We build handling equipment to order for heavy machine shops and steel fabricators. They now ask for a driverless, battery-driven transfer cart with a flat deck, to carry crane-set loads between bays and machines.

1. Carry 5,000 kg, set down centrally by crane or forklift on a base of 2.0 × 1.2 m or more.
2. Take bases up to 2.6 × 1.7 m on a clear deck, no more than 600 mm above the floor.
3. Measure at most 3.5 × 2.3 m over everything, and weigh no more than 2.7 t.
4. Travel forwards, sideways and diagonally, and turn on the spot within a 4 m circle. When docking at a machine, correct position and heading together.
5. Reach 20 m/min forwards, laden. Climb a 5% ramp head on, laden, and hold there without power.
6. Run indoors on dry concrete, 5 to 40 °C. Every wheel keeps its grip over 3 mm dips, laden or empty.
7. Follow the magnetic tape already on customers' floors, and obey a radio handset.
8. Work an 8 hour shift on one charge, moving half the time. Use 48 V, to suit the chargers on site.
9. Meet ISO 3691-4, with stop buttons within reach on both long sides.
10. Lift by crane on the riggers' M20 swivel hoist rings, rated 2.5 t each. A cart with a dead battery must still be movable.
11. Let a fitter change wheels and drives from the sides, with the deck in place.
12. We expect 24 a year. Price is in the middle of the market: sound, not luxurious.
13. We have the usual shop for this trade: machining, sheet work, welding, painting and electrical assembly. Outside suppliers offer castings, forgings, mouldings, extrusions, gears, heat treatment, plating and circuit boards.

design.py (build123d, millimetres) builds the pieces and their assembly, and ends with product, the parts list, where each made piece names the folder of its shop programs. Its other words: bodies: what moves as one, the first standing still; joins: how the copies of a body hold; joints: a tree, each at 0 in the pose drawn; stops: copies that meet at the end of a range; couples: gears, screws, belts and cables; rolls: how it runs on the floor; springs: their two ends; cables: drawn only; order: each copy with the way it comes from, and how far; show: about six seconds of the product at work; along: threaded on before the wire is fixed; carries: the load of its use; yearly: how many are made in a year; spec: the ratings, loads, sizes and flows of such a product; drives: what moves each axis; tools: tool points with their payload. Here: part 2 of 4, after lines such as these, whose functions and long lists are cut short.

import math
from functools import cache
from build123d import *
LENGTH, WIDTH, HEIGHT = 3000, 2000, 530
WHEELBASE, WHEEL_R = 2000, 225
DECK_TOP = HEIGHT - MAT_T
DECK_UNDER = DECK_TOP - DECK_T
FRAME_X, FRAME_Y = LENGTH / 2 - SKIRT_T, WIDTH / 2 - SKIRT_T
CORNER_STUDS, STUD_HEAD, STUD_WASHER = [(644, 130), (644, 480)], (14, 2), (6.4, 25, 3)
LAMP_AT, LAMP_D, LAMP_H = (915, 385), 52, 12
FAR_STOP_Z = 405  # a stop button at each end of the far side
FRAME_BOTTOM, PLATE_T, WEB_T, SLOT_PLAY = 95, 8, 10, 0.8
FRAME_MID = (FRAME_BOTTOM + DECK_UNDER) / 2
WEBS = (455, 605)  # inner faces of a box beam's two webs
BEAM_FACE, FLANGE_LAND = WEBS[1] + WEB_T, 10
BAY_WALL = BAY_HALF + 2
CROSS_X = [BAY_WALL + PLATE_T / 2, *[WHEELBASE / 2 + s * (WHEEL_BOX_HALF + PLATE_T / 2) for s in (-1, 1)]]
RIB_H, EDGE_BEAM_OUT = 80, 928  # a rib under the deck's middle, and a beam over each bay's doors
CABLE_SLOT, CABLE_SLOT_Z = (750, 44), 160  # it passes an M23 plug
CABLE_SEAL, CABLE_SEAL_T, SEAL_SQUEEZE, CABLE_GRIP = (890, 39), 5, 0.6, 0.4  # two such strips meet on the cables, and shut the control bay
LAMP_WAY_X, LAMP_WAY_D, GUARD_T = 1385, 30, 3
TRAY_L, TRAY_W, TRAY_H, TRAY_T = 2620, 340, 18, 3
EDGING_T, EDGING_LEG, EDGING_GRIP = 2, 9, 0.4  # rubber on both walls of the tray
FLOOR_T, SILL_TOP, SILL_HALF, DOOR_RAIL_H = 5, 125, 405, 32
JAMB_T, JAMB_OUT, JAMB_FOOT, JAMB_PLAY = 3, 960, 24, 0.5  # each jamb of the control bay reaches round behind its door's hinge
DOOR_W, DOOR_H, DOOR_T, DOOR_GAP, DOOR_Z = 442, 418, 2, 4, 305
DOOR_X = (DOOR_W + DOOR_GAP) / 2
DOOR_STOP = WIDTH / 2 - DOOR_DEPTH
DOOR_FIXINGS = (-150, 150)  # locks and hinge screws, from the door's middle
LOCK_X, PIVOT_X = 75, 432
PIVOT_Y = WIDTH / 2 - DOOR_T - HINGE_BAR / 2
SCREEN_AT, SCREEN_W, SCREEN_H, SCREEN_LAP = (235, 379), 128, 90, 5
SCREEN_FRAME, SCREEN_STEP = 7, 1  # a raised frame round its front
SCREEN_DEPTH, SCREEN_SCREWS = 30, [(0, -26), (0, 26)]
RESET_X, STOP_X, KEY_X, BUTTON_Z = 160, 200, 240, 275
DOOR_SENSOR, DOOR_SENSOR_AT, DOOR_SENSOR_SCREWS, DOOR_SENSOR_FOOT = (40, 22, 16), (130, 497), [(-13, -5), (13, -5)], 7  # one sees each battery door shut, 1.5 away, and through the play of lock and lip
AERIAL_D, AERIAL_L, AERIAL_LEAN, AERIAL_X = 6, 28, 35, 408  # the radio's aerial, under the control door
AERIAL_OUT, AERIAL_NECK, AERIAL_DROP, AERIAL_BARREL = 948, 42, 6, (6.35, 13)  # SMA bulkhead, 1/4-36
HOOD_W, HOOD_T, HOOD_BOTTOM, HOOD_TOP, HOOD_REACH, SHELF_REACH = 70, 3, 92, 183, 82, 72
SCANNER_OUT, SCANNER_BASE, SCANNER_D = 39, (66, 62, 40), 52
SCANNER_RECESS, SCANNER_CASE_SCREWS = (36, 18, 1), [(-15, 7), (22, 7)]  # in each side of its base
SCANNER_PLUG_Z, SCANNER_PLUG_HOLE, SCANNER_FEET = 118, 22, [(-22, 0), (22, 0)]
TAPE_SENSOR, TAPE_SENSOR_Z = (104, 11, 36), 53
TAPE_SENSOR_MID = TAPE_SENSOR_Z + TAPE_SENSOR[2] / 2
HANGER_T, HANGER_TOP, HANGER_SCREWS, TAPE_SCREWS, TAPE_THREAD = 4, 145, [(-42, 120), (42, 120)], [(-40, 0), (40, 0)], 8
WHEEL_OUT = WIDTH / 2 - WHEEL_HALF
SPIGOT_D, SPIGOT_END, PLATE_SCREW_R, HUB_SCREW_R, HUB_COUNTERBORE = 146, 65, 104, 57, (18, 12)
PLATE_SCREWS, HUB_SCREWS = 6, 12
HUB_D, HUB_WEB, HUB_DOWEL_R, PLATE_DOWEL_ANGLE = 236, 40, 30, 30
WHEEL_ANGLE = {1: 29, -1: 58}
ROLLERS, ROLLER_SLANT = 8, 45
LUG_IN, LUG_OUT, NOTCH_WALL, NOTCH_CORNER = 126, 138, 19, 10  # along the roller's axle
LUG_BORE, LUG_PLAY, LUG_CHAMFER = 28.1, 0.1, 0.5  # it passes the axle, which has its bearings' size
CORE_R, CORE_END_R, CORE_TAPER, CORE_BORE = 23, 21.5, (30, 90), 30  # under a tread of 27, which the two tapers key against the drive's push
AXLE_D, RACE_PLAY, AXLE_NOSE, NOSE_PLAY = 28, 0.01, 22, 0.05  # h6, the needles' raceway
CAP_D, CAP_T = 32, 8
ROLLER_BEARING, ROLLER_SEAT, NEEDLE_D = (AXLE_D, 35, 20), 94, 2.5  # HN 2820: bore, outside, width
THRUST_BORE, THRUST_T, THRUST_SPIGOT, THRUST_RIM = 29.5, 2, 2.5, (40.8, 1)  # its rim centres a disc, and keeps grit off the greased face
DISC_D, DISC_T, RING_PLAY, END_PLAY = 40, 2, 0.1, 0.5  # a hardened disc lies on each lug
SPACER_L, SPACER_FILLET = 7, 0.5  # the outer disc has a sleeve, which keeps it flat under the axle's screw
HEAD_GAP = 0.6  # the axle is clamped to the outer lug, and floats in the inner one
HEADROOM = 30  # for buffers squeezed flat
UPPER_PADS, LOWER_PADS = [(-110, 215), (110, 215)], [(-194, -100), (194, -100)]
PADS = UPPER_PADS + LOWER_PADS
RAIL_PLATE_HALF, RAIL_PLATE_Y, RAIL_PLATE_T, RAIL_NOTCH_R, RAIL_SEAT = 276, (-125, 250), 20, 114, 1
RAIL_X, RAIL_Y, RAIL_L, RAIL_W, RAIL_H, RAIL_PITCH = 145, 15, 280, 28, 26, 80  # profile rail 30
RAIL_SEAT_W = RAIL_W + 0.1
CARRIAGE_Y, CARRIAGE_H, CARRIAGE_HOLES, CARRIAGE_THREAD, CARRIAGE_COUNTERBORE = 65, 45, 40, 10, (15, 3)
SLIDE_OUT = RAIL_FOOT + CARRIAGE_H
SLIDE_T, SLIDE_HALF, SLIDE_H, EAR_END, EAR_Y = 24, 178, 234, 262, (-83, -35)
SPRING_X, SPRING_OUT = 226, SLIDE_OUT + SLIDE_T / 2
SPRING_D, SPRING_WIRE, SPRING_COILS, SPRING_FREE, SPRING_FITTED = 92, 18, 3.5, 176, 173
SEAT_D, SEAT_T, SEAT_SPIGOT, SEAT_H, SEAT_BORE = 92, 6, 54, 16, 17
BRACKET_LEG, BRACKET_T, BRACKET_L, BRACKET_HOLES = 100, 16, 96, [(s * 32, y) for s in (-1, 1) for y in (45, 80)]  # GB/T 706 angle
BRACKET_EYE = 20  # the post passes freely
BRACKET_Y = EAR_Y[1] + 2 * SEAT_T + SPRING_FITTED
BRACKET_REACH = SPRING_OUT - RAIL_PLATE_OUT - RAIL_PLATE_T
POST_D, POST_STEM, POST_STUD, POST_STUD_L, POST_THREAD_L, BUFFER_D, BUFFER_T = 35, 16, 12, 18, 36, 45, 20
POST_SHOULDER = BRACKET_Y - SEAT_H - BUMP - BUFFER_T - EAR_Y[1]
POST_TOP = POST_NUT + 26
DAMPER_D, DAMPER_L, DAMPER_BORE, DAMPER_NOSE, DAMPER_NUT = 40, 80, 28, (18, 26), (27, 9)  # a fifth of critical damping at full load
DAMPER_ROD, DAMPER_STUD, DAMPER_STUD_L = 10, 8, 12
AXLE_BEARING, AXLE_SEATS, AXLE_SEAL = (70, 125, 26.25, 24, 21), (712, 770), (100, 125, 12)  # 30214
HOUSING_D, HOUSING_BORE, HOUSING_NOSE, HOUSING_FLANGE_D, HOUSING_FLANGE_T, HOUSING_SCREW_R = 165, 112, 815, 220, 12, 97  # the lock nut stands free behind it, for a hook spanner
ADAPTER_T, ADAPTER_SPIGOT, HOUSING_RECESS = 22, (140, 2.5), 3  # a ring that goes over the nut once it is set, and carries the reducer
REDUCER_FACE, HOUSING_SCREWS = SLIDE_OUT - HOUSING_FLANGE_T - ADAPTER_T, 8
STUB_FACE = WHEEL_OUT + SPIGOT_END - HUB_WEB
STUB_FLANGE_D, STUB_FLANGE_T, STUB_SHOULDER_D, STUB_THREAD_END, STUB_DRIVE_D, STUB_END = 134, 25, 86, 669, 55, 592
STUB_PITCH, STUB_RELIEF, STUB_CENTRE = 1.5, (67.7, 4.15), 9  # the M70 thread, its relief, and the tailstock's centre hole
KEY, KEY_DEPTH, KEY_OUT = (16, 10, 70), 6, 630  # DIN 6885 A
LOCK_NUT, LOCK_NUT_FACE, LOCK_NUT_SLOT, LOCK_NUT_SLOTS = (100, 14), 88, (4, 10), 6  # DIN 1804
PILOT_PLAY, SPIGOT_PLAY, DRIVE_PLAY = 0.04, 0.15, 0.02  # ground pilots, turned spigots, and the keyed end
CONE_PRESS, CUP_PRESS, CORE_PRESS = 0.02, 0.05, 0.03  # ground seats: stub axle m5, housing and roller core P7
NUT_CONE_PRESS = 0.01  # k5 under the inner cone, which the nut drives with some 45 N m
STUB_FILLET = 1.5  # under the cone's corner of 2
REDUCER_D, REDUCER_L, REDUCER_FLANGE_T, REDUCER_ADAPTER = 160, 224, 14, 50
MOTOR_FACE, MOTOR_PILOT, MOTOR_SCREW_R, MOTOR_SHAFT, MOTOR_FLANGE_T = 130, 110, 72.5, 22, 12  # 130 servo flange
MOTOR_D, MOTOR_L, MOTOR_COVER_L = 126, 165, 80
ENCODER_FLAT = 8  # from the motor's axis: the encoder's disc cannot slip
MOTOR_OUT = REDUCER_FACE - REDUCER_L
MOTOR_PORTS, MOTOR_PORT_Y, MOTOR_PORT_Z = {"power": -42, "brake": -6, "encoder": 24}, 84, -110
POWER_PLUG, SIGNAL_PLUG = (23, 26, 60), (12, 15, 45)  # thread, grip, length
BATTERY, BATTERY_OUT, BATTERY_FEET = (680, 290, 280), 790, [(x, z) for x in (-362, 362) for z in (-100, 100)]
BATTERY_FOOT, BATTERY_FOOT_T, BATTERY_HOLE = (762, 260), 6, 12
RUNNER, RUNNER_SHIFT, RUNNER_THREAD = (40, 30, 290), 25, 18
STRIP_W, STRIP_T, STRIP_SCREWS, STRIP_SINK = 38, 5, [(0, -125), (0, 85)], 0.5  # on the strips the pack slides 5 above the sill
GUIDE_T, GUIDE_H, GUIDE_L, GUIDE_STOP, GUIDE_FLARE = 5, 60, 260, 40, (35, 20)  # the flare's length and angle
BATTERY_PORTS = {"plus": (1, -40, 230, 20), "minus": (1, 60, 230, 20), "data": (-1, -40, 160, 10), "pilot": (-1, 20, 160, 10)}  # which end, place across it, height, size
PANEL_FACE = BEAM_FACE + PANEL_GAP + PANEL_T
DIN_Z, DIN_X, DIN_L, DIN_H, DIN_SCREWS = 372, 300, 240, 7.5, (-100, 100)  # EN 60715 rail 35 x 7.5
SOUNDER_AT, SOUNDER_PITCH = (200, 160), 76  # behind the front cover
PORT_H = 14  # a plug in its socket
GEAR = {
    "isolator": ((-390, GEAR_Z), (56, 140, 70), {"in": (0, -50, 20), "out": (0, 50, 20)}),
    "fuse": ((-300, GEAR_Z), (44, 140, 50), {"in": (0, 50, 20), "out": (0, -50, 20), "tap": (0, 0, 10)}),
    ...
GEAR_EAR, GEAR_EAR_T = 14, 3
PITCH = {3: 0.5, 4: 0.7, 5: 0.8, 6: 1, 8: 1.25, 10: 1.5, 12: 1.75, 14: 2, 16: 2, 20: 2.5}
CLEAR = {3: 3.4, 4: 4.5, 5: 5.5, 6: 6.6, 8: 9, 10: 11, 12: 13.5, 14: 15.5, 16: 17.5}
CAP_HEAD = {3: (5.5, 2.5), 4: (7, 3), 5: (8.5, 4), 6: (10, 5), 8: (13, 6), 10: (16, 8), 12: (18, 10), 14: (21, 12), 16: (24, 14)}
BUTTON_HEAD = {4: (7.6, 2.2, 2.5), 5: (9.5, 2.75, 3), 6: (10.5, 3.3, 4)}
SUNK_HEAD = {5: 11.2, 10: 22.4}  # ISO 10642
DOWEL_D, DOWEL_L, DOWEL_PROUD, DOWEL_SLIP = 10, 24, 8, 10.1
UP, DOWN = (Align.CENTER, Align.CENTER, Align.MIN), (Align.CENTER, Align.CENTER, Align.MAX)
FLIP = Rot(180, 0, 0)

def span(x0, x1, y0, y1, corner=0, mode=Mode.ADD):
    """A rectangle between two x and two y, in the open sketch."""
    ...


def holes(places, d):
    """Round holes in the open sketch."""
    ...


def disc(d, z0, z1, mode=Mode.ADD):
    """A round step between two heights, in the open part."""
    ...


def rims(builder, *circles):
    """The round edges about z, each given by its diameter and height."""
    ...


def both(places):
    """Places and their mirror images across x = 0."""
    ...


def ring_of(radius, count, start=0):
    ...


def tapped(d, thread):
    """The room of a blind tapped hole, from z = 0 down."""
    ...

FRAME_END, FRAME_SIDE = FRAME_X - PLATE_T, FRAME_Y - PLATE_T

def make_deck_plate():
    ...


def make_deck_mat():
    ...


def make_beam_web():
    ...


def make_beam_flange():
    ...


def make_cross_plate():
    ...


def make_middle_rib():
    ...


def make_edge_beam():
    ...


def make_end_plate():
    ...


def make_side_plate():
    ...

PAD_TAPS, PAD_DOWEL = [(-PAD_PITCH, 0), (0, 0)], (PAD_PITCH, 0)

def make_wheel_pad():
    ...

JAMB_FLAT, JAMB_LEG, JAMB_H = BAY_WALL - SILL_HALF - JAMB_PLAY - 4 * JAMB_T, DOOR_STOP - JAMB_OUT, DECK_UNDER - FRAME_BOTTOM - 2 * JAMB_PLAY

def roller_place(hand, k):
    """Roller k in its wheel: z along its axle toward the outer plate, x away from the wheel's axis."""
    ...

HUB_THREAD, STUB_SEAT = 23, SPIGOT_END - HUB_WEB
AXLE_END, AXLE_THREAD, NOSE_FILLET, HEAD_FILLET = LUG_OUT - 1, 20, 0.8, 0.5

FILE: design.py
AXLE_SHOULDER, AXLE_HEAD = LUG_IN - SPACER_L, -LUG_OUT - HEAD_GAP
WASHER_SLEEVE = LUG_OUT - LUG_IN - 1


def make_roller_axle():
    """The needles run on its shank. Its shoulder clamps the spacer to the outer lug, and its nose lies in the washer's sleeve."""
    shank, nose = AXLE_D - RACE_PLAY, AXLE_NOSE - NOSE_PLAY
    with BuildPart() as axle:
        disc(CAP_D, AXLE_HEAD - CAP_T, AXLE_HEAD)
        disc(shank, AXLE_HEAD, AXLE_SHOULDER)
        disc(nose, AXLE_SHOULDER, AXLE_END)
        chamfer(rims(axle, (nose, AXLE_END), (CAP_D, AXLE_HEAD - CAP_T)), 1)
        chamfer(rims(axle, (shank, AXLE_SHOULDER)), 0.5)
        fillet(rims(axle, (nose, AXLE_SHOULDER)), NOSE_FILLET)
        fillet(rims(axle, (shank, AXLE_HEAD)), HEAD_FILLET)
        with Locations((0, 0, AXLE_END)):
            add(tapped(10, AXLE_THREAD), mode=Mode.SUBTRACT)
    return axle.part


def make_axle_washer():
    end = -CAP_T - WASHER_SLEEVE
    with BuildPart() as washer:
        disc(CAP_D, -CAP_T, 0)
        disc(LUG_BORE - LUG_PLAY, end, -CAP_T)
        disc(AXLE_NOSE, end, -CAP_T, Mode.SUBTRACT)
        chamfer(rims(washer, (CAP_D, 0)), 1)
        chamfer(rims(washer, (LUG_BORE - LUG_PLAY, end), (AXLE_NOSE, end)), 0.5)
        CounterSinkHole(CLEAR[10] / 2, SUNK_HEAD[10] / 2, counter_sink_angle=90)
    return washer.part


def make_roller_spacer():
    """z = 0 bears on the axle's shoulder. Its flange lies on the outer lug, and a thrust ring runs on it."""
    with BuildPart() as spacer:
        disc(AXLE_D, 0, SPACER_L)
        disc(DISC_D, SPACER_L - DISC_T, SPACER_L)
        Hole(AXLE_NOSE / 2)
        chamfer(rims(spacer, (AXLE_NOSE, 0)), NOSE_FILLET)
        chamfer(rims(spacer, (AXLE_D, 0)), 0.5)
        fillet(rims(spacer, (AXLE_D, SPACER_L - DISC_T)), SPACER_FILLET)
    return spacer.part


def make_thrust_ring():
    """z = 0 lies on the core's end. It takes the drive's push along the roller."""
    rim_d, rim_h = THRUST_RIM
    with BuildPart() as ring:
        disc(ROLLER_BEARING[1], -THRUST_SPIGOT, 0)
        disc(2 * CORE_END_R, 0, THRUST_T + rim_h)
        disc(rim_d, THRUST_T, THRUST_T + rim_h, Mode.SUBTRACT)
        Hole(THRUST_BORE / 2)
        chamfer(rims(ring, (ROLLER_BEARING[1], -THRUST_SPIGOT)), 0.3)
    return ring.part


# ---------------------------------------------------------------- Axle and suspension

HOUSING_PILOT, CUP_SEAT_D = HOUSING_D - SPIGOT_PLAY, AXLE_BEARING[1] - CUP_PRESS
HOUSING_TAPS, REDUCER_TAPS = ring_of(HOUSING_SCREW_R, HOUSING_SCREWS, 180 / HOUSING_SCREWS), ring_of(HOUSING_SCREW_R, HOUSING_SCREWS)


def make_axle_housing():
    """z = 0 is the face that lies on the slide plate."""
    back, nose = -HOUSING_FLANGE_T, HOUSING_NOSE - SLIDE_OUT
    with BuildPart() as housing:
        disc(HOUSING_FLANGE_D, back, 0)
        disc(HOUSING_PILOT, 0, nose)
        disc(HOUSING_BORE, back, nose, Mode.SUBTRACT)
        disc(ADAPTER_SPIGOT[0], back, back + HOUSING_RECESS, Mode.SUBTRACT)
        disc(CUP_SEAT_D, back, AXLE_SEATS[0] - SLIDE_OUT, Mode.SUBTRACT)
        disc(CUP_SEAT_D, AXLE_SEATS[1] - SLIDE_OUT, nose, Mode.SUBTRACT)
        chamfer(rims(housing, (HOUSING_FLANGE_D, back), (HOUSING_FLANGE_D, 0), (HOUSING_PILOT, nose), (CUP_SEAT_D, back + HOUSING_RECESS), (CUP_SEAT_D, nose)), 1)
        chamfer(rims(housing, (ADAPTER_SPIGOT[0], back)), 0.5)
        with Locations(*HOUSING_TAPS):
            Hole(CLEAR[12] / 2)
    return housing.part


def make_reducer_adapter():
    """z = 0 is the face that lies on the housing's back. The housing's screws clamp its flange between this ring and the slide plate."""
    spigot, height = ADAPTER_SPIGOT[0] - PILOT_PLAY, ADAPTER_SPIGOT[1]
    with BuildPart() as ring:
        disc(HOUSING_FLANGE_D, -ADAPTER_T, 0)
        disc(spigot, 0, height)
        Hole(AXLE_BEARING[1] / 2)
        chamfer(rims(ring, (HOUSING_FLANGE_D, -ADAPTER_T), (HOUSING_FLANGE_D, 0), (AXLE_BEARING[1], -ADAPTER_T)), 1)
        chamfer(rims(ring, (spigot, height)), 0.5)
        for places, d in ((HOUSING_TAPS, 12), (REDUCER_TAPS, 10)):
            with Locations(*places):
                Hole(d / 2)
    return ring.part


STUB_SHOULDER = AXLE_SEATS[1] + AXLE_BEARING[2] - STUB_FACE
STUB_NUT_FACE = AXLE_SEATS[0] - AXLE_BEARING[2] - STUB_FACE
STUB_THREAD_TOP, STUB_SEAT_STEP = math.ceil(STUB_NUT_FACE) + 1, sum(AXLE_SEATS) / 2 - STUB_FACE
CONE_SEAT_D, NUT_CONE_SEAT_D = AXLE_BEARING[0] + CONE_PRESS, AXLE_BEARING[0] + NUT_CONE_PRESS


def make_stub_axle():
    """z = 0 is the flange's face, on which the hub lies."""
    pilot, drive = STUB_FLANGE_D - SPIGOT_PLAY, STUB_DRIVE_D - DRIVE_PLAY
    thread_end, end = STUB_THREAD_END - STUB_FACE, STUB_END - STUB_FACE
    with BuildPart() as axle:
        disc(pilot, -STUB_FLANGE_T, 0)
        disc(AXLE_SEAL[0], STUB_SHOULDER + 3, -STUB_FLANGE_T)
        disc(STUB_SHOULDER_D, STUB_SHOULDER, STUB_SHOULDER + 3)
        disc(CONE_SEAT_D, STUB_SEAT_STEP, STUB_SHOULDER)
        disc(NUT_CONE_SEAT_D, STUB_THREAD_TOP + STUB_RELIEF[1], STUB_SEAT_STEP)
        disc(STUB_RELIEF[0], STUB_THREAD_TOP, STUB_THREAD_TOP + STUB_RELIEF[1])
        disc(AXLE_BEARING[0], thread_end, STUB_THREAD_TOP)
        disc(drive, end, thread_end)
        chamfer(rims(axle, (pilot, 0), (AXLE_SEAL[0], STUB_SHOULDER + 3), (drive, end)), 1)
        chamfer(rims(axle, (AXLE_BEARING[0], thread_end)), 1.5)
        fillet(rims(axle, (CONE_SEAT_D, STUB_SHOULDER)), STUB_FILLET)
        with Locations((0, 0, end)):
            Cone(STUB_CENTRE / 2, 0, STUB_CENTRE / 2, align=UP, mode=Mode.SUBTRACT)
        with PolarLocations(HUB_SCREW_R, HUB_SCREWS):
            Hole(5, STUB_FLANGE_T)
        with Locations((HUB_DOWEL_R, 0)):
            disc(DOWEL_D, DOWEL_PROUD - DOWEL_L - 1, 0, Mode.SUBTRACT)
        with BuildSketch(Plane.YZ.offset(STUB_DRIVE_D / 2 - KEY_DEPTH)):
            with Locations((0, KEY_OUT - STUB_FACE)):
                SlotOverall(KEY[2], KEY[0], rotation=90)
        extrude(amount=KEY[1], mode=Mode.SUBTRACT)
    return axle.part


CARRIAGES = [(s * RAIL_X, t * CARRIAGE_Y) for s in (-1, 1) for t in (-1, 1)]
CARRIAGE_SCREWS = [(x + s * CARRIAGE_HOLES / 2, y + t * CARRIAGE_HOLES / 2) for x, y in CARRIAGES for s in (-1, 1) for t in (-1, 1)]
RAIL_HOLES = [RAIL_PITCH * (k - 1.5) for k in range(4)]
RAIL_TAPS = both([(RAIL_X, RAIL_Y + y) for y in RAIL_HOLES])
BRACKET_TAPS = [(u + x, BRACKET_Y + y) for u in (-SPRING_X, SPRING_X, 0) for x, y in BRACKET_HOLES]  # over the two springs, and for the damper
PAD_WAYS = (-1, 1, 1, -1)  # the upper pads have their dowel holes outward, the lower ones inward
MODULE_SCREWS = [(x + s * u, y) for (x, y), s in zip(PADS, PAD_WAYS) for u, v in PAD_TAPS]
MODULE_DOWELS = [(x + s * PAD_DOWEL[0], y) for (x, y), s in zip(UPPER_PADS, PAD_WAYS)]
FIXTURE_HOLES = both([(240, 0), (240, 100), (190, 0), (190, 100), (50, 180)])


def slide_plate_sketch():
    with BuildSketch() as outline:
        RectangleRounded(2 * SLIDE_HALF, SLIDE_H, 10)
        span(-EAR_END, EAR_END, *EAR_Y, 4)
        fillet([v for v in outline.vertices() if abs(abs(v.X) - SLIDE_HALF) < 0.001 and v.Y == EAR_Y[0]], 8)
    return outline.sketch


def make_slide_plate():
    with BuildPart() as plate:
        extrude(slide_plate_sketch(), SLIDE_T)
        Hole(HOUSING_D / 2)
        chamfer(rims(plate, (HOUSING_D, 0)), 1)
        with Locations(*HOUSING_TAPS):
            Hole(CLEAR[12] / 2)
        with Locations(*[(x, y, SLIDE_T) for x, y in CARRIAGE_SCREWS]):
            CounterBoreHole(CLEAR[8] / 2, CARRIAGE_COUNTERBORE[0] / 2, CARRIAGE_COUNTERBORE[1])
        with Locations(*[Pos(s * SPRING_X, EAR_Y[1], SLIDE_T / 2) * Rot(-90, 0, 0) for s in (-1, 1)]):
            add(tapped(POST_STUD, POST_STUD_L + 4), mode=Mode.SUBTRACT)
        with Locations(Pos(0, SLIDE_H / 2, SLIDE_T / 2) * Rot(-90, 0, 0)):
            add(tapped(DAMPER_STUD, DAMPER_STUD_L + 3), mode=Mode.SUBTRACT)
    return plate.part


def rail_plate_sketch():
    with BuildSketch() as outline:
        span(-RAIL_PLATE_HALF, RAIL_PLATE_HALF, *RAIL_PLATE_Y, 5)
        with Locations((0, HEADROOM - SLIDE_H / 2)):  # the reducer rises and falls here
            SlotCenterToCenter(SLIDE_H, 2 * RAIL_NOTCH_R, rotation=90, mode=Mode.SUBTRACT)
    return outline.sketch


def make_rail_plate():
    with BuildPart() as plate:
        extrude(rail_plate_sketch(), RAIL_PLATE_T)
        with Locations(*[(s * RAIL_X, 0, RAIL_PLATE_T) for s in (-1, 1)]):  # the rails' seats, with a shoulder each side
            Box(RAIL_SEAT_W, 4 * RAIL_L, RAIL_SEAT, align=DOWN, mode=Mode.SUBTRACT)
        for places, d in ((RAIL_TAPS, 8), (BRACKET_TAPS, 12), (MODULE_SCREWS, CLEAR[16]), (MODULE_DOWELS, DOWEL_SLIP), (FIXTURE_HOLES, CLEAR[5])):
            with Locations(*places):
                Hole(d / 2)
    return plate.part


def make_spring_bracket():
    """The heel lies along x; one leg rises on the rail plate, the other reaches out over a spring or holds the damper."""
    with BuildPart() as bracket:
        with BuildSketch(Plane.YZ):
            span(0, BRACKET_LEG, 0, BRACKET_T)
            span(0, BRACKET_T, 0, BRACKET_LEG)
        extrude(amount=BRACKET_L / 2, both=True)
        with Locations(*BRACKET_HOLES):
            Hole(CLEAR[12] / 2)
        with Locations(Pos(0, 0, BRACKET_REACH) * Rot(90, 0, 0)):
            Hole(BRACKET_EYE / 2)
    return bracket.part


def make_spring_seat():
    with BuildPart() as seat:
        disc(SEAT_D, 0, SEAT_T)
        disc(SEAT_SPIGOT, SEAT_T, SEAT_H)
        disc(SEAT_BORE, 0, SEAT_H, Mode.SUBTRACT)
        chamfer(rims(seat, (SEAT_SPIGOT, SEAT_H), (SEAT_BORE, SEAT_H)), 1)
    return seat.part


POST_PILOT, POST_RELIEF, TOMMY_HOLE = SEAT_BORE - 0.2, 4, (8, 70)


def make_spring_post():
    """z = 0 is the top of the slide plate's ear."""
    with BuildPart() as post:
        disc(POST_STUD, -POST_STUD_L, 0)
        disc(POST_STUD - 2.6, 0, POST_RELIEF)
        disc(POST_PILOT, POST_RELIEF, SEAT_H)
        disc(POST_D, SEAT_H, POST_SHOULDER)
        disc(POST_STEM, POST_SHOULDER, POST_TOP)
        chamfer(rims(post, (POST_STUD, -POST_STUD_L), (POST_STEM, POST_TOP)), 1.2)
        chamfer(rims(post, (POST_PILOT, POST_RELIEF)), 0.5)
        with Locations(Pos(0, 0, TOMMY_HOLE[1]) * Rot(90, 0, 0)):  # for a tommy bar
            Hole(TOMMY_HOLE[0] / 2)
    return post.part


def make_suspension_spring():
    with BuildPart() as spring:
        disc(SPRING_D, 0, SPRING_FITTED)
        disc(SPRING_D - 2 * SPRING_WIRE, 0, SPRING_FITTED, Mode.SUBTRACT)
    return spring.part


# ---------------------------------------------------------------- Bought parts

def hex_socket(across, top, depth):
    with BuildPart() as key:
        with BuildSketch(Plane.XY.offset(top)):
            RegularPolygon(across / 2, 6, major_radius=False)
        extrude(amount=-depth)
    return key.part


def make_cap_screw(d, length):
    head, key = CAP_HEAD[d]
    with BuildPart() as screw:
        disc(d, -length, 0)
        disc(head, 0, d)
        chamfer(rims(screw, (head, d)), d / 10)
        add(hex_socket(key, d, 0.55 * d), mode=Mode.SUBTRACT)
    return screw.part


def make_button_screw(d, length):
    head, height, key = BUTTON_HEAD[d]
    with BuildPart() as screw:
        with BuildSketch(Plane.XZ):
            with BuildLine():
                Polyline((0.4 * d, height), (0, height), (0, -length), (d / 2, -length), (d / 2, 0), (head / 2, 0), (head / 2, 0.15 * height))
                RadiusArc((0.4 * d, height), (head / 2, 0.15 * height), d)
            make_face()
        revolve(axis=Axis.Z)
        add(hex_socket(key, height, 0.6 * height), mode=Mode.SUBTRACT)
    return screw.part


def make_sunk_screw(d, length):
    with BuildPart() as screw:
        disc(d, -length, 0)
        Cone(0, SUNK_HEAD[d] / 2, SUNK_HEAD[d] / 2, align=DOWN)
        add(hex_socket(0.6 * d, 0, 0.36 * d), mode=Mode.SUBTRACT)
    return screw.part


def make_nut(d, across, height, collar=0):
    with BuildPart() as nut:
        add(hex_socket(across, height, height))
        if collar:
            disc(0.9 * across, height, height + collar)
        Hole(d / 2)
    return nut.part


def make_preload_nut():
    with BuildPart() as nut:
        add(make_nut(16, 24, 16, 3.1))
        disc(34.5, 0, 2.4)
        Hole(8)
    return nut.part


def make_ring(bore, outside, height):
    with BuildPart() as ring:
        disc(outside, 0, height)
        Hole(bore / 2)
    return ring.part


def make_dowel(d, length):
    with BuildPart() as pin:
        disc(d, 0, length)
        chamfer(rims(pin, (d, 0), (d, length)), d / 10)
    return pin.part


def make_weld_stud(length):
    with BuildPart() as stud:
        disc(STUD_HEAD[0], 0, STUD_HEAD[1])
        disc(6, 0, length)
    return stud.part


def make_standoff(d, length, stud, across, depth):
    with BuildPart() as standoff:
        disc(1.18 * across, 0, length)
        chamfer(standoff.edges().filter_by(GeomType.CIRCLE), 0.08 * across)
        with BuildSketch():
            RegularPolygon(across / 2, 6, major_radius=False, rotation=30)
        extrude(amount=length, mode=Mode.INTERSECT)
        disc(d, length - depth, length, Mode.SUBTRACT)
        disc(d - 1.3 * PITCH[d], -1.5 * PITCH[d], 0)
        disc(d, -stud, -1.5 * PITCH[d])
        chamfer(rims(standoff, (d, -stud)), 0.6 * PITCH[d])
    return standoff.part


# Taper roller bearing 30214, from its data sheet
TAPER_ROLLER, TAPER_ROLLERS, TAPER_RACE, TAPER_LEAN, TAPER_APEX, TAPER_REACH = 12.9, 20, 15.996, 14.144, -179.922, 199.5


def make_axle_bearing_cup():
    bore, outside, total, cone, cup = AXLE_BEARING
    slope = math.tan(math.radians(TAPER_RACE))
    with BuildPart() as ring:
        disc(outside, 0, cup)
        fillet(rims(ring, (outside, 0)), 1.5)
        Cone(0.04 - TAPER_APEX * slope, 0.04 + (cup - TAPER_APEX) * slope, cup, align=UP, mode=Mode.SUBTRACT)
    return ring.part


def make_axle_bearing_cone():
    """The inner ring with its rollers and cage."""
    bore, outside, total, cone, cup = AXLE_BEARING
    half = math.radians(TAPER_RACE - TAPER_LEAN)  # the roller's own taper
    slope, long, sheet = math.tan(math.radians(TAPER_LEAN) - half), 0.68 * cone, 0.12 * TAPER_ROLLER
    low, high = total - 0.87 * cone, total - 0.19 * cone  # the raceway lies between two ribs
    r_low, r_high = ((z - TAPER_APEX) * slope + 0.05 for z in (low, high))
    cage, flare, rib = (bore + outside) / 4 + 0.2 * TAPER_ROLLER, 0.41 * cone * math.tan(math.radians(TAPER_LEAN)), r_high + 0.35 * TAPER_ROLLER
    with BuildPart() as ring:
        with Locations((0, 0, (low + high) / 2)):
            Cone(cage - flare, cage + flare, 0.82 * cone)
            Cone(cage - flare - sheet, cage + flare - sheet, 0.82 * cone, mode=Mode.SUBTRACT)
        with PolarLocations(0, TAPER_ROLLERS):
            with Locations(Pos(0, 0, TAPER_APEX) * Rot(0, TAPER_LEAN, 0) * Pos(0, 0, TAPER_REACH)):
                Cone((TAPER_REACH - long / 2) * math.tan(half), (TAPER_REACH + long / 2) * math.tan(half), long)
        with BuildSketch(Plane.XZ):
            Polygon((bore / 2, total - cone), (r_low + sheet, total - cone), (r_low + sheet, low), (r_low, low), (r_high, high), (rib, high), (rib, total), (bore / 2, total), align=None)
        revolve(axis=Axis.Z)
        fillet(rims(ring, (bore, total)), 2)
    return ring.part


NEEDLE_CUP_T, NEEDLE_PLAY = 1, 0.03


def make_roller_bearing_cup():
    bore, outside, width = ROLLER_BEARING
    with BuildPart() as cup:
        disc(outside, 0, width)
        fillet(rims(cup, (outside, 0), (outside, width)), 0.8 * NEEDLE_CUP_T)
        disc(bore + 2 * NEEDLE_D, NEEDLE_CUP_T, width - NEEDLE_CUP_T, Mode.SUBTRACT)
        Hole(bore / 2 + 0.2 * NEEDLE_D)
    return cup.part


def make_roller_bearing_needles():
    """The full row of needles, as one band."""
    bore, outside, width = ROLLER_BEARING
    with BuildPart() as needles:
        disc(bore + 2 * NEEDLE_D - NEEDLE_PLAY, NEEDLE_CUP_T + 0.1, width - NEEDLE_CUP_T - 0.1)
        Hole((bore + NEEDLE_PLAY) / 2)
    return needles.part


def make_lip_seal(size):
    """The air side lies on z = 0."""
    r, outside, w = size[0] / 2, size[1] / 2, size[2]
    with BuildPart() as seal:
        with BuildSketch(Plane.XZ):
            Polygon((r + 0.2 * w, 0), (outside, 0), (outside, 0.9 * w), (outside - w / 24, w), (outside - w / 6, w), (outside - w / 6, 0.3 * w), (r + 0.35 * w, 0.3 * w), (r + 0.35 * w, 0.95 * w),
                    (r + 0.23 * w, 0.95 * w), (r, 0.72 * w), align=None)
        revolve(axis=Axis.Z)
    return seal.part


def make_lock_nut():
    with BuildPart() as nut:
        disc(LOCK_NUT_FACE, 0, 0.5)
        disc(LOCK_NUT[0], 0.5, LOCK_NUT[1])
        Hole(AXLE_BEARING[0] / 2)
        with PolarLocations(LOCK_NUT[0] / 2, LOCK_NUT_SLOTS):
            Box(2 * LOCK_NUT_SLOT[0], LOCK_NUT_SLOT[1], 2 * LOCK_NUT[1], mode=Mode.SUBTRACT)
    return nut.part


def make_parallel_key():
    with BuildPart() as key:
        with BuildSketch():
            SlotOverall(KEY[2], KEY[0])
        extrude(amount=KEY[1])
    return key.part


def rail_section(play):
    w, waist = RAIL_W / 2 + play, 10.25 + play
    half = [(w, -play), (w, 0.45 * RAIL_H), (waist, 0.58 * RAIL_H), (waist, 0.68 * RAIL_H), (w, 0.8 * RAIL_H), (w, 0.95 * RAIL_H + play), (w - 1.3, RAIL_H + play)]
    with BuildSketch(Plane.XZ) as section:
        Polygon(*half, *[(-x, z) for x, z in half[::-1]], align=None)
    return section.sketch


def make_profile_rail():
    with BuildPart() as rail:
        extrude(rail_section(0), RAIL_L / 2, both=True)
        with Locations(*[(0, y, RAIL_H) for y in RAIL_HOLES]):
            CounterBoreHole(4.5, 7, 12)
    return rail.part


def make_rail_carriage():
    with BuildPart() as carriage:
        with Locations((0, 0, 6)):
            Box(60, 70, CARRIAGE_H - 6, align=UP)
            Box(58, 97.4, CARRIAGE_H - 8, align=UP)
        extrude(rail_section(0.05), 50, both=True, mode=Mode.SUBTRACT)
        with GridLocations(CARRIAGE_HOLES, CARRIAGE_HOLES, 2, 2):
            disc(8, CARRIAGE_H - CARRIAGE_THREAD, CARRIAGE_H, Mode.SUBTRACT)
    return carriage.part


def make_damper_body():
    """z = 0 is the shoulder that its nut draws onto the bracket."""
    thread, length = DAMPER_NOSE
    with BuildPart() as body:
        disc(DAMPER_D, 0, DAMPER_L)
        disc(thread, -length, 0)
        chamfer(rims(body, (DAMPER_D, DAMPER_L), (thread, -length)), 1)
        disc(DAMPER_BORE, 6, DAMPER_L - 6, Mode.SUBTRACT)
        disc(DAMPER_ROD + 0.1, -length, 6, Mode.SUBTRACT)
    return body.part


def make_damper_rod():
    """z = 0 is the top edge of the slide plate."""
    with BuildPart() as rod:
        disc(DAMPER_STUD, -DAMPER_STUD_L, 0)
        disc(DAMPER_ROD, 0, 62)
        disc(DAMPER_BORE - 0.1, 62, 74)
        with Locations(*both([(DAMPER_ROD / 2, 0)])):  # flats for a spanner
            Box(2, DAMPER_ROD, 6, align=UP, mode=Mode.SUBTRACT)
    return rod.part


MOTOR_TAPS = ring_of(MOTOR_SCREW_R, 4, 45)


def motor_flange():
    with BuildSketch() as face:
        Rectangle(MOTOR_FACE, MOTOR_FACE)
        Circle(85, mode=Mode.INTERSECT)
    return face.sketch


def make_reducer_case():
    """z = 0 is the face on the adapter ring; the motor sits at -z."""
    gears = REDUCER_ADAPTER - REDUCER_L
    with BuildPart() as case:
        disc(HOUSING_FLANGE_D, -REDUCER_FLANGE_T, 0)
        disc(AXLE_BEARING[1] - PILOT_PLAY, 0, 4)
        disc(REDUCER_D, -104, -REDUCER_FLANGE_T)
        disc(REDUCER_D - 8, -140, -104)
        disc(REDUCER_D - 16, gears, -140)
        extrude(Plane.XY.offset(gears) * motor_flange(), -REDUCER_ADAPTER)
        disc(100, -80, 4, Mode.SUBTRACT)
        disc(124, -164, -80, Mode.SUBTRACT)
        disc(44, -REDUCER_L, -164, Mode.SUBTRACT)
        disc(MOTOR_PILOT, -REDUCER_L, 6 - REDUCER_L, Mode.SUBTRACT)
        with Locations(*REDUCER_TAPS):
            disc(CLEAR[10], -REDUCER_FLANGE_T, 0, Mode.SUBTRACT)
        with Locations(*MOTOR_TAPS):
            disc(8, -REDUCER_L, 20 - REDUCER_L, Mode.SUBTRACT)
    return case.part

def make_reducer_output():
    """The last planet carrier with its keyed hollow shaft."""
    with BuildPart() as carrier:
        disc(99.9, -80.1, -3)
        disc(122, -108, -80.1)
        disc(STUB_DRIVE_D, -78, 0, Mode.SUBTRACT)
        with Locations((STUB_DRIVE_D / 2, 0, 0)):
            Box(8.6, KEY[0], 78, align=DOWN, mode=Mode.SUBTRACT)
        with Locations((STUB_DRIVE_D / 4, 0, 0)):
            Box(STUB_DRIVE_D / 2, KEY[0], 78, align=DOWN, mode=Mode.SUBTRACT)
    return carrier.part


def make_reducer_input():
    """The keyed input sleeve with the first sun gear's shaft."""
    with BuildPart() as sleeve:
        disc(43.9, 8 - REDUCER_L, -163.9)
        disc(60, -163.9, -158)
        disc(24, -158, -108.1)
        disc(MOTOR_SHAFT, -REDUCER_L, 52 - REDUCER_L, Mode.SUBTRACT)
        with Locations((MOTOR_SHAFT / 2 - 2, 0, -REDUCER_L)):
            Box(9.6, 6, 52, align=UP, mode=Mode.SUBTRACT)
    return sleeve.part


def make_motor_case():
    """z = 0 is the flange's face; the shaft points to +z."""
    with BuildPart() as case:
        extrude(motor_flange(), -MOTOR_FLANGE_T)
        disc(MOTOR_PILOT - PILOT_PLAY, 0, 5)
        disc(MOTOR_D, -MOTOR_L, -MOTOR_FLANGE_T)
        with BuildSketch(Plane.XY.offset(MOTOR_PORT_Z)):  # the socket box
            span(-30, 30, 50, MOTOR_PORT_Y)
            span(-58, 40, MOTOR_PORT_Y - 15, MOTOR_PORT_Y + 15, 5)
        extrude(amount=60)
        for name, x in MOTOR_PORTS.items():
            with Locations(Pos(x, MOTOR_PORT_Y, MOTOR_PORT_Z) * FLIP):
                add(plug_socket((POWER_PLUG if name == "power" else SIGNAL_PLUG)[0]))
        disc(112, 20 - MOTOR_L, -20, Mode.SUBTRACT)
        Hole(12.55)
        with Locations(*MOTOR_TAPS):
            disc(CLEAR[8], -MOTOR_FLANGE_T, 0, Mode.SUBTRACT)
    return case.part


def make_motor_stator():
    with BuildPart() as stator:
        disc(112, -122, -42)
        disc(104, -138, -26)  # the windings' ends
        disc(68, -MOTOR_L, 0, Mode.SUBTRACT)
    return stator.part


def rear_shaft():
    with BuildPart() as shaft:
        disc(19, -MOTOR_L - 68, -MOTOR_L)
        with Locations((ENCODER_FLAT, 0, -MOTOR_L - 50)):
            Box(19, 19, 18, align=(Align.MIN, Align.CENTER, Align.MAX), mode=Mode.SUBTRACT)
    return shaft.part


def make_motor_rotor():
    with BuildPart() as rotor:
        disc(MOTOR_SHAFT, 5, 50)
        disc(25, -MOTOR_L, 5)
        disc(36, 20.1 - MOTOR_L, -20.1)
        disc(67, -122, -42)
        add(rear_shaft())
        with Locations((MOTOR_SHAFT / 2 - 0.5, 0, 12)):
            Box(6, 6, 36, align=UP)  # its key
    return rotor.part


def make_brake_coil():
    """Spring-applied brake on the motor's rear face: coil body, armature and three spacer sleeves."""
    with BuildPart() as coil:
        disc(103, -MOTOR_L - 43, -MOTOR_L - 7.2)
        disc(31, -2 * MOTOR_L, 0, Mode.SUBTRACT)
        with PolarLocations(45, 3):
            disc(9, -MOTOR_L - 8, -MOTOR_L)
    return coil.part


def make_brake_disc():
    with BuildPart() as plate:
        disc(79, -MOTOR_L - 7.1, -MOTOR_L - 0.1)
        disc(30, -MOTOR_L - 20, -MOTOR_L - 0.1)
        disc(19, -2 * MOTOR_L, 0, Mode.SUBTRACT)
    return plate.part


def make_encoder_disc():
    with BuildPart() as plate:
        disc(28, -MOTOR_L - 66, -MOTOR_L - 50)
        disc(56, -MOTOR_L - 57, -MOTOR_L - 55)
        add(rear_shaft(), mode=Mode.SUBTRACT)
    return plate.part


def make_encoder_reader():
    """One head reads the sine and cosine tracks, the other the absolute track."""
    with BuildPart() as reader:
        disc(72, -MOTOR_L - 47, -MOTOR_L - 43)
        with Locations(*[(0, s * 27, -MOTOR_L - 47) for s in (-1, 1)]):
            Box(20, 16, 16, align=DOWN)
        disc(22, -2 * MOTOR_L, 0, Mode.SUBTRACT)
        disc(58, -MOTOR_L - 57.5, -MOTOR_L - 54.5, Mode.SUBTRACT)
    return reader.part


def make_motor_cover():
    with BuildPart() as cover:
        disc(118, -MOTOR_L - MOTOR_COVER_L, -MOTOR_L)
        fillet(rims(cover, (118, -MOTOR_L - MOTOR_COVER_L)), 5)
        disc(112, 3 - MOTOR_L - MOTOR_COVER_L, -MOTOR_L, Mode.SUBTRACT)
    return cover.part


PLUG_THREAD_L = 9


@cache
def plug_socket(d):
    """A round socket with its outside thread and its coding key, standing on z = 0."""
    with BuildPart() as socket:
        disc(d, 0, PLUG_THREAD_L)
        disc(0.7 * d, 2, PLUG_THREAD_L, Mode.SUBTRACT)
        with Locations((0.35 * d, 0, 0)):
            Box(2, 1.5, PLUG_THREAD_L, align=UP)
    return socket.part


def make_plug(size):
    thread, grip, length = size
    with BuildPart() as plug:
        disc(grip, 0, 0.3 * length)
        disc(grip - 2, 0.3 * length, 0.8 * length)
        disc(0.65 * grip, 0.8 * length, length)
        disc(thread, 0, PLUG_THREAD_L + 1, Mode.SUBTRACT)
    return plug.part


def make_edge_guard(length, width, wall=GUARD_T):
    """Rubber edging round a cable way through a web."""
    with BuildPart() as guard:
        for grow, z0, z1, mode in ((0, 0, WEB_T, Mode.ADD), (4, -2, 0, Mode.ADD), (4, WEB_T, WEB_T + 2, Mode.ADD), (-wall, -2, WEB_T + 2, Mode.SUBTRACT)):
            with BuildSketch(Plane.XY.offset(z0)):
                if length > width:
                    SlotOverall(length + 2 * grow, width + 2 * grow)
                else:
                    Circle(width / 2 + grow)
            extrude(amount=z1 - z0, mode=mode)
    return guard.part


def make_tray_edging():
    """A self-gripping U. It lies along x, on an edge at z = 0."""
    with BuildPart() as edging:
        with BuildSketch(Plane.YZ):
            span(-TRAY_T / 2 - EDGING_T, TRAY_T / 2 + EDGING_T, -EDGING_LEG, EDGING_T, 1)
            span((EDGING_GRIP - TRAY_T) / 2, (TRAY_T - EDGING_GRIP) / 2, -EDGING_LEG, 0, mode=Mode.SUBTRACT)
        extrude(amount=TRAY_L / 2, both=True)
    return edging.part


@cache
def seated_plug(size):
    """A keyed socket with its screw-terminal plug, standing on z = 0."""
    with BuildPart() as plug:
        Box(size + 3, size + 3, 6, align=UP)
        Box(size, size, PORT_H, align=UP)
        with Locations((0, size / 2, 0)):
            Box(size / 4, 2, PORT_H - 3, align=UP)
    return plug.part


def switchgear(name):
    """A unit on the mounting plate: ears for two screws, or a foot that snaps on the rail."""
    (u, v), (width, height, depth), ports = GEAR[name]
    with BuildPart() as unit:
        Box(width, height, depth, align=UP)
        chamfer(unit.edges().group_by(Axis.Z)[-1], 1.5)
        if v == DIN_Z:
            with Locations((0, 0, DIN_H - 1.5)):
                Box(width, 35, 1.5, align=UP, mode=Mode.SUBTRACT)
            Box(width, 34, DIN_H, align=UP, mode=Mode.SUBTRACT)
        else:
            Box(0.6 * width, height + 2 * GEAR_EAR, GEAR_EAR_T, align=UP)
            with GridLocations(0, height + GEAR_EAR, 1, 2):
                Hole(CLEAR[5] / 2)
        for x, y, size in ports.values():
            with Locations((x, y, depth)):
                add(seated_plug(size))
        if name == "isolator":
            disc(12.1, depth - 15, depth, Mode.SUBTRACT)
        if name == "drive":  # cooling fins
            with Locations((width / 2, 0, depth / 2)):
                with Locations(*[(0, 0, 10 * k) for k in range(-4, 5)]):
                    Box(12, height, 5, mode=Mode.SUBTRACT)
        if name == "towing socket":
            with Locations((0, -14, depth)):
                add(plug_socket(SIGNAL_PLUG[0]))
    return unit.part


def make_aerial():
    """z = 0 is the underside of the bay's floor. Its neck reaches out under the sill."""
    with BuildPart() as aerial:
        disc(AERIAL_BARREL[0], 0, AERIAL_BARREL[1])
        disc(10, -AERIAL_DROP - 4, 0)
        with Locations(Pos(0, 0, -AERIAL_DROP) * Rot(90, 0, 0)):
            disc(AERIAL_D - 1, 0, AERIAL_NECK)
            disc(AERIAL_D + 2, AERIAL_NECK - 4, AERIAL_NECK + 4)  # the swivel
        with Locations(Pos(0, -AERIAL_NECK, -AERIAL_DROP) * Rot(0, -90 - AERIAL_LEAN, 0)):
            disc(AERIAL_D, 0, AERIAL_L)
        fillet(aerial.edges().filter_by(GeomType.CIRCLE).sort_by(Axis.Z)[0], 2)
    return aerial.part


def make_isolator_handle():
    """Drawn switched on."""
    depth = GEAR["isolator"][1][2]
    with BuildPart() as handle:
        disc(12, depth - 15, depth + 8)
        disc(40, depth + 0.2, depth + 8)
        with Locations((0, 0, depth + 8)):
            Box(12, 52, 18, align=UP)
    return handle.part


def make_din_rail():
    with BuildPart() as rail:
        with BuildSketch(Plane.YZ):
            span(-13.5, 13.5, 0, DIN_H)
            span(-17.5, 17.5, DIN_H - 1, DIN_H)
            span(-12.5, 12.5, 1, DIN_H, mode=Mode.SUBTRACT)
        extrude(amount=DIN_L / 2, both=True)
        with Locations(*[(x, 0) for x in DIN_SCREWS]):
            Hole(CLEAR[5] / 2)
    return rail.part


def make_battery_pack():
    """It stands on y = 0; the terminals are in its +x end, the signal sockets in the other."""
    length, depth, height = BATTERY
    with BuildPart() as pack:
        with BuildSketch(Plane.ZX):
            RectangleRounded(depth, length, 8)
        extrude(amount=height - 25)
        with BuildSketch(Plane.ZX.offset(height - 25)):  # the lid
            RectangleRounded(depth + 4, length + 4, 10)
        extrude(amount=25)
        with BuildSketch(Plane.ZX):
            RectangleRounded(*BATTERY_FOOT[::-1], 8)
        extrude(amount=BATTERY_FOOT_T)
        with Locations(*[Pos(x, 0, z) * Rot(90, 0, 0) for x, z in BATTERY_FEET]):
            Hole(BATTERY_HOLE / 2, 2 * BATTERY_FOOT_T)
        for end, z, y, size in BATTERY_PORTS.values():
            with Locations(Pos(end * length / 2, y, z) * Rot(0, end * 90, 0)):
                add(seated_plug(size))
        with Locations(*[(x, height / 2, depth / 2) for x in (-240, 240)]):  # pull handles
            Box(140, 14, 40, align=UP)
            Box(116, 14, 30, align=UP, mode=Mode.SUBTRACT)
        add(make_charging_socket(), mode=Mode.SUBTRACT)
    return pack.part


def make_charging_socket():
    """Its neck passes the pack's wall, and a flange holds it from behind."""
    with BuildPart() as socket:
        with Locations((0, BATTERY[2] / 2, BATTERY[1] / 2 - 3)):
            Box(46, 70, 3, align=UP)
            Box(56, 80, 4, align=DOWN)
        with Locations((0, BATTERY[2] / 2, BATTERY[1] / 2)):
            Box(56, 80, 26, align=UP)
            with Locations((-13, -20, 13), (13, -20, 13)):
                Box(20, 40, 18, mode=Mode.SUBTRACT)
            with Locations((0, -30, 8), (0, -30, 18)):  # the pilot contacts, which the charger's plug bridges
                Cylinder(1.5, 20, rotation=(90, 0, 0), mode=Mode.SUBTRACT)
    return socket.part


def make_door_sensor():
    """It lies on z = 0, and its face is on top."""
    length, height, depth = DOOR_SENSOR
    with BuildPart() as sensor:
        Box(length, height, depth, align=UP)
        chamfer(sensor.edges().group_by(Axis.Z)[-1], 1)
        with Locations(*[(x, y, depth) for x, y in DOOR_SENSOR_SCREWS]):
            CounterBoreHole(CLEAR[4] / 2, 4, depth - DOOR_SENSOR_FOOT)
    return sensor.part


def make_sounder():
    with BuildPart() as sounder:
        with BuildSketch():
            SlotOverall(SOUNDER_PITCH + 18, 30)
            holes(both([(SOUNDER_PITCH / 2, 0)]), CLEAR[6])
        extrude(amount=3)
        disc(56, 0, 40)
        with Locations((0, 0, 40)):
            add(plug_socket(SIGNAL_PLUG[0]))
    return sounder.part


SCANNER_H = HOOD_TOP - HOOD_BOTTOM - 2 * HOOD_T
SCANNER_CASE_TAPS = [Pos(s * SCANNER_BASE[0] / 2, y, z) * Rot(0, s * 90, 0) for s in (-1, 1) for y, z in SCANNER_CASE_SCREWS]


def make_scanner_base():
    """It stands on z = 0, and its socket points to +y."""
    width, depth, height = SCANNER_BASE
    with BuildPart() as base:
        with BuildSketch() as plan:
            Rectangle(width, depth)
            chamfer(plan.vertices().group_by(Axis.Y)[0], 10)
        extrude(amount=height)
        chamfer(base.edges().group_by(Axis.Z)[-1], 2)
        with Locations((0, -depth / 2, height / 2)):  # the status window
            Box(30, 2, 16, mode=Mode.SUBTRACT)
        with Locations(*[(s * width / 2, 4, 0.6 * height) for s in (-1, 1)]):
            Box(2 * SCANNER_RECESS[2], *SCANNER_RECESS[:2], mode=Mode.SUBTRACT)
        with Locations(*SCANNER_CASE_TAPS):
            disc(4, -8, 0, Mode.SUBTRACT)
        with Locations(*SCANNER_FEET):
            disc(5, 0, 10, Mode.SUBTRACT)
        with Locations(Pos(0, depth / 2, SCANNER_PLUG_Z - HOOD_BOTTOM - HOOD_T) * Rot(-90, 0, 0)):
            add(plug_socket(SIGNAL_PLUG[0]))
    return base.part


def make_scanner_window():
    with BuildPart() as window:
        disc(SCANNER_D, SCANNER_BASE[2], SCANNER_H)
        disc(8, SCANNER_H - 12, SCANNER_H, Mode.SUBTRACT)
    return window.part


def make_tape_sensor():
    """Its back lies on z = 0, and its socket points to -z."""
    length, depth, height = TAPE_SENSOR
    with BuildPart() as sensor:
        Box(length, height, depth, align=UP)
        chamfer(sensor.edges().filter_by(Axis.X), 1)
        with Locations(*TAPE_SCREWS):
            disc(5, 0, TAPE_THREAD, Mode.SUBTRACT)
        with Locations(FLIP):
            add(plug_socket(SIGNAL_PLUG[0]))
    return sensor.part


LAMP_BARREL = 20


def make_lamp_body():
    with BuildPart() as body:
        disc(LAMP_D, 0, LAMP_H - 2)
        fillet(rims(body, (LAMP_D, LAMP_H - 2)), 1.5)
        disc(LAMP_D - 6, 3, LAMP_H, Mode.SUBTRACT)
        disc(22, -LAMP_BARREL, 0)
        with Locations(Pos(0, 0, -LAMP_BARREL) * FLIP):
            add(plug_socket(SIGNAL_PLUG[0]))
    return body.part


def make_lamp_lens():
    with BuildPart() as lens:
        disc(LAMP_D - 6, 3, LAMP_H + 1)
        fillet(rims(lens, (LAMP_D - 6, LAMP_H + 1)), 3)
    return lens.part


def make_ring_nut():
    """The M22 x 1.5 ring behind a lamp or switch."""
    with BuildPart() as nut:
        disc(28, -5, 0)
        Hole(11)
        with PolarLocations(14, 6):
            Hole(1)
    return nut.part


def make_touchscreen_case():
    with BuildPart() as case:
        with BuildSketch():
            RectangleRounded(SCREEN_W, SCREEN_H, 3)
        extrude(amount=5 + SCREEN_STEP)
        chamfer(case.edges().group_by(Axis.Z)[-1], 1.5)
        with BuildSketch(Plane.XY.offset(5)):
            RectangleRounded(SCREEN_W - 2 * SCREEN_FRAME, SCREEN_H - 2 * SCREEN_FRAME, 1)
        extrude(amount=SCREEN_STEP, mode=Mode.SUBTRACT)
        with BuildSketch():
            RectangleRounded(SCREEN_W - 2 * SCREEN_LAP - 0.6, SCREEN_H - 2 * SCREEN_LAP - 0.6, 1)
        extrude(amount=-SCREEN_DEPTH)
        add(make_touchscreen_glass(), mode=Mode.SUBTRACT)
        with Locations(Pos(0, 0, -SCREEN_DEPTH) * FLIP):
            add(seated_plug(10))
        with Locations(*SCREEN_SCREWS):
            disc(5, -SCREEN_DEPTH, 10 - SCREEN_DEPTH, Mode.SUBTRACT)
    return case.part


def make_touchscreen_glass():
    with BuildPart() as glass:
        with Locations((0, 6, 3)):
            Box(95, 56, 2, align=UP)
    return glass.part


def make_touchscreen_stirrup():
    """A screw into the case draws its two legs against the back of the door."""
    with BuildPart() as stirrup:
        with BuildSketch(Plane.XZ):
            span(-SCREEN_W / 2, SCREEN_W / 2, -SCREEN_DEPTH - 3, -DOOR_T)
            span(2 - SCREEN_W / 2, SCREEN_W / 2 - 2, -SCREEN_DEPTH - 1, 0, mode=Mode.SUBTRACT)
        extrude(amount=8, both=True)
        Hole(CLEAR[5] / 2)
    return stirrup.part


BUTTON_BARREL, BUTTON_BACK = 14, 47


def make_switch_bezel(height, bore, keyed):
    """The collar and M22 barrel of a panel switch."""
    with BuildPart() as bezel:
        disc(29.5, 0, height)
        chamfer(rims(bezel, (29.5, height)), 1.5)
        disc(22, -BUTTON_BARREL, 0)
        disc(bore + 0.2, 1, height, Mode.SUBTRACT)
        if keyed:
            with Locations((0, 11.5, 0)):
                Box(3, 2.4, 1.6, align=DOWN)
    return bezel.part


def make_switch_contacts():
    with BuildPart() as block:
        with Locations((0, 0, 4 - BUTTON_BARREL)):
            Box(30, 34, 10, align=DOWN)
            Box(20, 38, BUTTON_BACK - BUTTON_BARREL + 4, align=DOWN)
        disc(22, -BUTTON_BARREL, 0, Mode.SUBTRACT)
        with GridLocations(10, 28, 2, 2):
            disc(6.5, -BUTTON_BACK, 3 - BUTTON_BACK, Mode.SUBTRACT)  # terminal screws
    return block.part


def make_stop_head():
    with BuildPart() as head:
        disc(18, 6, 17)
        disc(30, 16, 33)
        fillet(rims(head, (30, 33)), 7)
    return head.part


def make_reset_cap():
    with BuildPart() as cap:
        disc(22.5, 5, 12)
        fillet(rims(cap, (22.5, 12)), 1)
    return cap.part


def make_switch_key():
    with BuildPart() as key:
        disc(19, 1, 10)
        with BuildSketch(Plane.YZ):
            span(-4, 4, 10, 24)
            span(-11, 11, 20, 40, 7)
            holes([(0, 35)], 5)
        extrude(amount=1, both=True)
    return key.part


LOCK_L, LOCK_CAM = 25, 40


def make_lock_barrel():
    with BuildPart() as barrel:
        disc(19, -LOCK_L, 0)
        Box(19, 16, 2 * LOCK_L, mode=Mode.INTERSECT)
        disc(23, 0, 2.5)
        chamfer(rims(barrel, (23, 2.5)), 1)
        Hole(6.55)
    return barrel.part


def make_lock_plug():
    with BuildPart() as plug:
        disc(13, -LOCK_L - 0.2, 2.5)
        with Locations((0, 0, 2.5)):
            Box(7.8, 2.3, 16, align=DOWN, mode=Mode.SUBTRACT)
        with BuildSketch(Plane.XY.offset(-LOCK_L - 0.2)):
            span(-8, LOCK_CAM, -8, 8, 3)
        extrude(amount=-2)
        add(hex_socket(8, -LOCK_L - 2.2, 3.5))
    return plug.part


# ---------------------------------------------------------------- Places

NEAR = Rot(90, 0, 0)
FAR, FRONT, REAR = (Rot(0, 0, a) * NEAR for a in (180, -90, 90))
SIDES, ENDS = (NEAR, FAR), (FRONT, REAR)
UPRIGHT = Rot(-90, 0, 0)  # stands a piece's z up on a side or an end
CORNERS = ("front left", "rear left", "rear right", "front right")
HANDS = (1, -1, 1, -1)  # seen from above, the top rollers form an X
MODULES = [side * Pos(s * WHEELBASE / 2, WHEEL_R) for side in SIDES for s in (-1, 1)]
WHEELS = [m * Pos(0, 0, WHEEL_OUT) * Rot(0, 0, WHEEL_ANGLE[h]) for m, h in zip(MODULES, HANDS)]
PLATES = [(w * turn, h) for w, h in zip(WHEELS, HANDS) for turn in (Pos(), FLIP)]
ROLLER_PLACES = [w * roller_place(h, k) for w, h in zip(WHEELS, HANDS) for k in range(ROLLERS)]
ROLLER_ENDS = [r * turn for r in ROLLER_PLACES for turn in (Pos(), FLIP)]
STUBS = [w * Pos(0, 0, STUB_SEAT) for w in WHEELS]
AXLE_BEARINGS = [m * Pos(0, 0, z) * turn for m in MODULES for z, turn in zip(AXLE_SEATS[::-1], (Pos(), FLIP))]
REDUCERS = [m * Pos(0, 0, REDUCER_FACE) for m in MODULES]
MOTORS = [m * Pos(0, 0, MOTOR_OUT) for m in MODULES]
POSTS = [m * Pos(s * SPRING_X, EAR_Y[1], SPRING_OUT) * UPRIGHT for m in MODULES for s in (-1, 1)]
DAMPERS = [m * Pos(0, BRACKET_Y + BRACKET_T, SPRING_OUT) * UPRIGHT for m in MODULES]
DOORS = [side * Pos(s * DOOR_X, DOOR_Z, WIDTH / 2) for side in SIDES for s in (-1, 1)]
HINGES = [side * Pos(s * PIVOT_X, 0, PIVOT_Y) for side in SIDES for s in (-1, 1)]
LUGS = [h * Pos(0, FRAME_BOTTOM - FLOOR_T) * UPRIGHT * Rot(0, 0, 180) for h in HINGES]
LOCKS = [side * Pos(LOCK_X, DOOR_Z + y, WIDTH / 2) * Rot(0, 0, math.copysign(90, y)) for side in SIDES for y in DOOR_FIXINGS]
RESET, STOP, KEY_SWITCH = (NEAR * Pos(x, BUTTON_Z, WIDTH / 2) for x in (RESET_X, STOP_X, KEY_X))
FAR_STOPS = [FAR * Pos(*p, WIDTH / 2) for p in both([(LAMP_WAY_X, FAR_STOP_Z)])]
SCREEN = NEAR * Pos(*SCREEN_AT, WIDTH / 2)
AERIAL = NEAR * Pos(AERIAL_X, FRAME_BOTTOM - FLOOR_T, AERIAL_OUT) * UPRIGHT
LAMPS = [end * Pos(*p, LENGTH / 2) for end in ENDS for p in both([LAMP_AT])]
SCANNERS = [end * Pos(0, HOOD_BOTTOM + HOOD_T, FRAME_X + SCANNER_OUT) * UPRIGHT for end in ENDS]
TAPE_SENSORS = [end * Pos(0, TAPE_SENSOR_MID, FRAME_END) for end in ENDS]
SOUNDER = FRONT * Pos(*SOUNDER_AT, FRAME_END) * FLIP
PACK = FAR * Pos(0, FRAME_BOTTOM + RUNNER[1] + STRIP_T, BATTERY_OUT)
STRIPS = [PACK * Pos(s * BATTERY_FEET[-1][0], 0, RUNNER_SHIFT) * UPRIGHT for s in (-1, 1)]
GUIDES = [FAR * Pos(0, FRAME_BOTTOM + GUIDE_H / 2, BATTERY_OUT - BATTERY_FOOT[1] / 2 + GUIDE_T) * Rot(0, 0, a) * Pos(BATTERY_FEET[-1][0] + RUNNER[0] / 2 + GUIDE_T, 0) * Rot(0, 90, 0) for a in (180, 0)]
JAMBS = [NEAR * Pos(0, FRAME_MID, JAMB_OUT) * Rot(0, 0, a) * Pos(BAY_WALL - 2 * JAMB_T - JAMB_FLAT, 0) * Rot(0, 180, 0) for a in (180, 0)]
PANEL = NEAR * Pos(0, 0, PANEL_FACE)
ISOLATOR = PANEL * Pos(*GEAR["isolator"][0])
WEB_PLACES = [side * Pos(0, 0, z) for side in SIDES for z in WEBS]
SEALS = [NEAR * Pos(0, CABLE_SLOT_Z, BEAM_FACE + CABLE_SEAL_T / 2) * turn * Pos(0, 0, -CABLE_SEAL_T / 2) for turn in (Pos(), FLIP)]
SEAL_BARS = [NEAR * Pos(0, CABLE_SLOT_Z, BEAM_FACE + CABLE_SEAL_T - SEAL_SQUEEZE) * Rot(0, 0, a) for a in (0, 180)]
DOOR_SENSORS = [FAR * Pos(*p, DOOR_STOP) for p in both([DOOR_SENSOR_AT])]
POWER_SOCKETS, BRAKE_SOCKETS, ENCODER_SOCKETS = ([m * Pos(x, MOTOR_PORT_Y, MOTOR_PORT_Z) * FLIP for m in MOTORS] for x in MOTOR_PORTS.values())
SCANNER_SOCKETS = [p * Pos(0, SCANNER_BASE[1] / 2, SCANNER_PLUG_Z - HOOD_BOTTOM - HOOD_T) * UPRIGHT for p in SCANNERS]
LAMP_SOCKETS, TAPE_SOCKETS, SOUNDER_SOCKET = [p * Pos(0, 0, -LAMP_BARREL) * FLIP for p in LAMPS], [p * FLIP for p in TAPE_SENSORS], SOUNDER * Pos(0, 0, 40)


def on(bases, spots=((0, 0),), z=0, turn=Pos()):
    """A place at each spot of each base."""
    return [base * Pos(x, y, z) * turn for base in bases for x, y in spots]


def copies(piece, places):
    return [piece.moved(place) for place in places]


def mirrored_pairs(bases, z, thickness):
    """A flat piece on each base, and the same piece turned over to the other side of x = 0."""
    return [base * turn for base in bases for turn in (Pos(0, 0, z + thickness) * Rot(0, 180, 0), Pos(0, 0, z))]


if __name__ == "__main__":
    assembly = Compound(children=[
        Pos(0, 0, DECK_UNDER) * make_deck_plate(),  # Deck plate-1
        Pos(0, 0, DECK_TOP) * make_deck_mat(),  # Deck mat-1
        *copies(make_beam_web(), WEB_PLACES),  # Beam web
        *copies(make_beam_flange(), [Rot(0, 0, a) * Pos(0, 0, FRAME_BOTTOM - PLATE_T) for a in (180, 0)]),  # Beam flange
        *copies(make_cross_plate(), [end * Pos(0, 0, x - PLATE_T / 2) for end in ENDS for x in CROSS_X]),  # Cross plate
        FRONT * Pos(0, 0, -PLATE_T / 2) * make_middle_rib(),  # Middle rib-1
        *copies(make_edge_beam(), on(SIDES, z=EDGE_BEAM_OUT)),  # Edge beam
        *copies(make_end_plate(), on(ENDS, z=FRAME_END)),  # End plate
        *copies(make_side_plate(), mirrored_pairs(SIDES, FRAME_SIDE, PLATE_T)),  # Side plate
        *copies(make_wheel_pad(), [m * Pos(x, y, BEAM_FACE) * Rot(0, 0, 90 - 90 * s) for m in MODULES for (x, y), s in zip(PADS, PAD_WAYS)]),  # Wheel pad
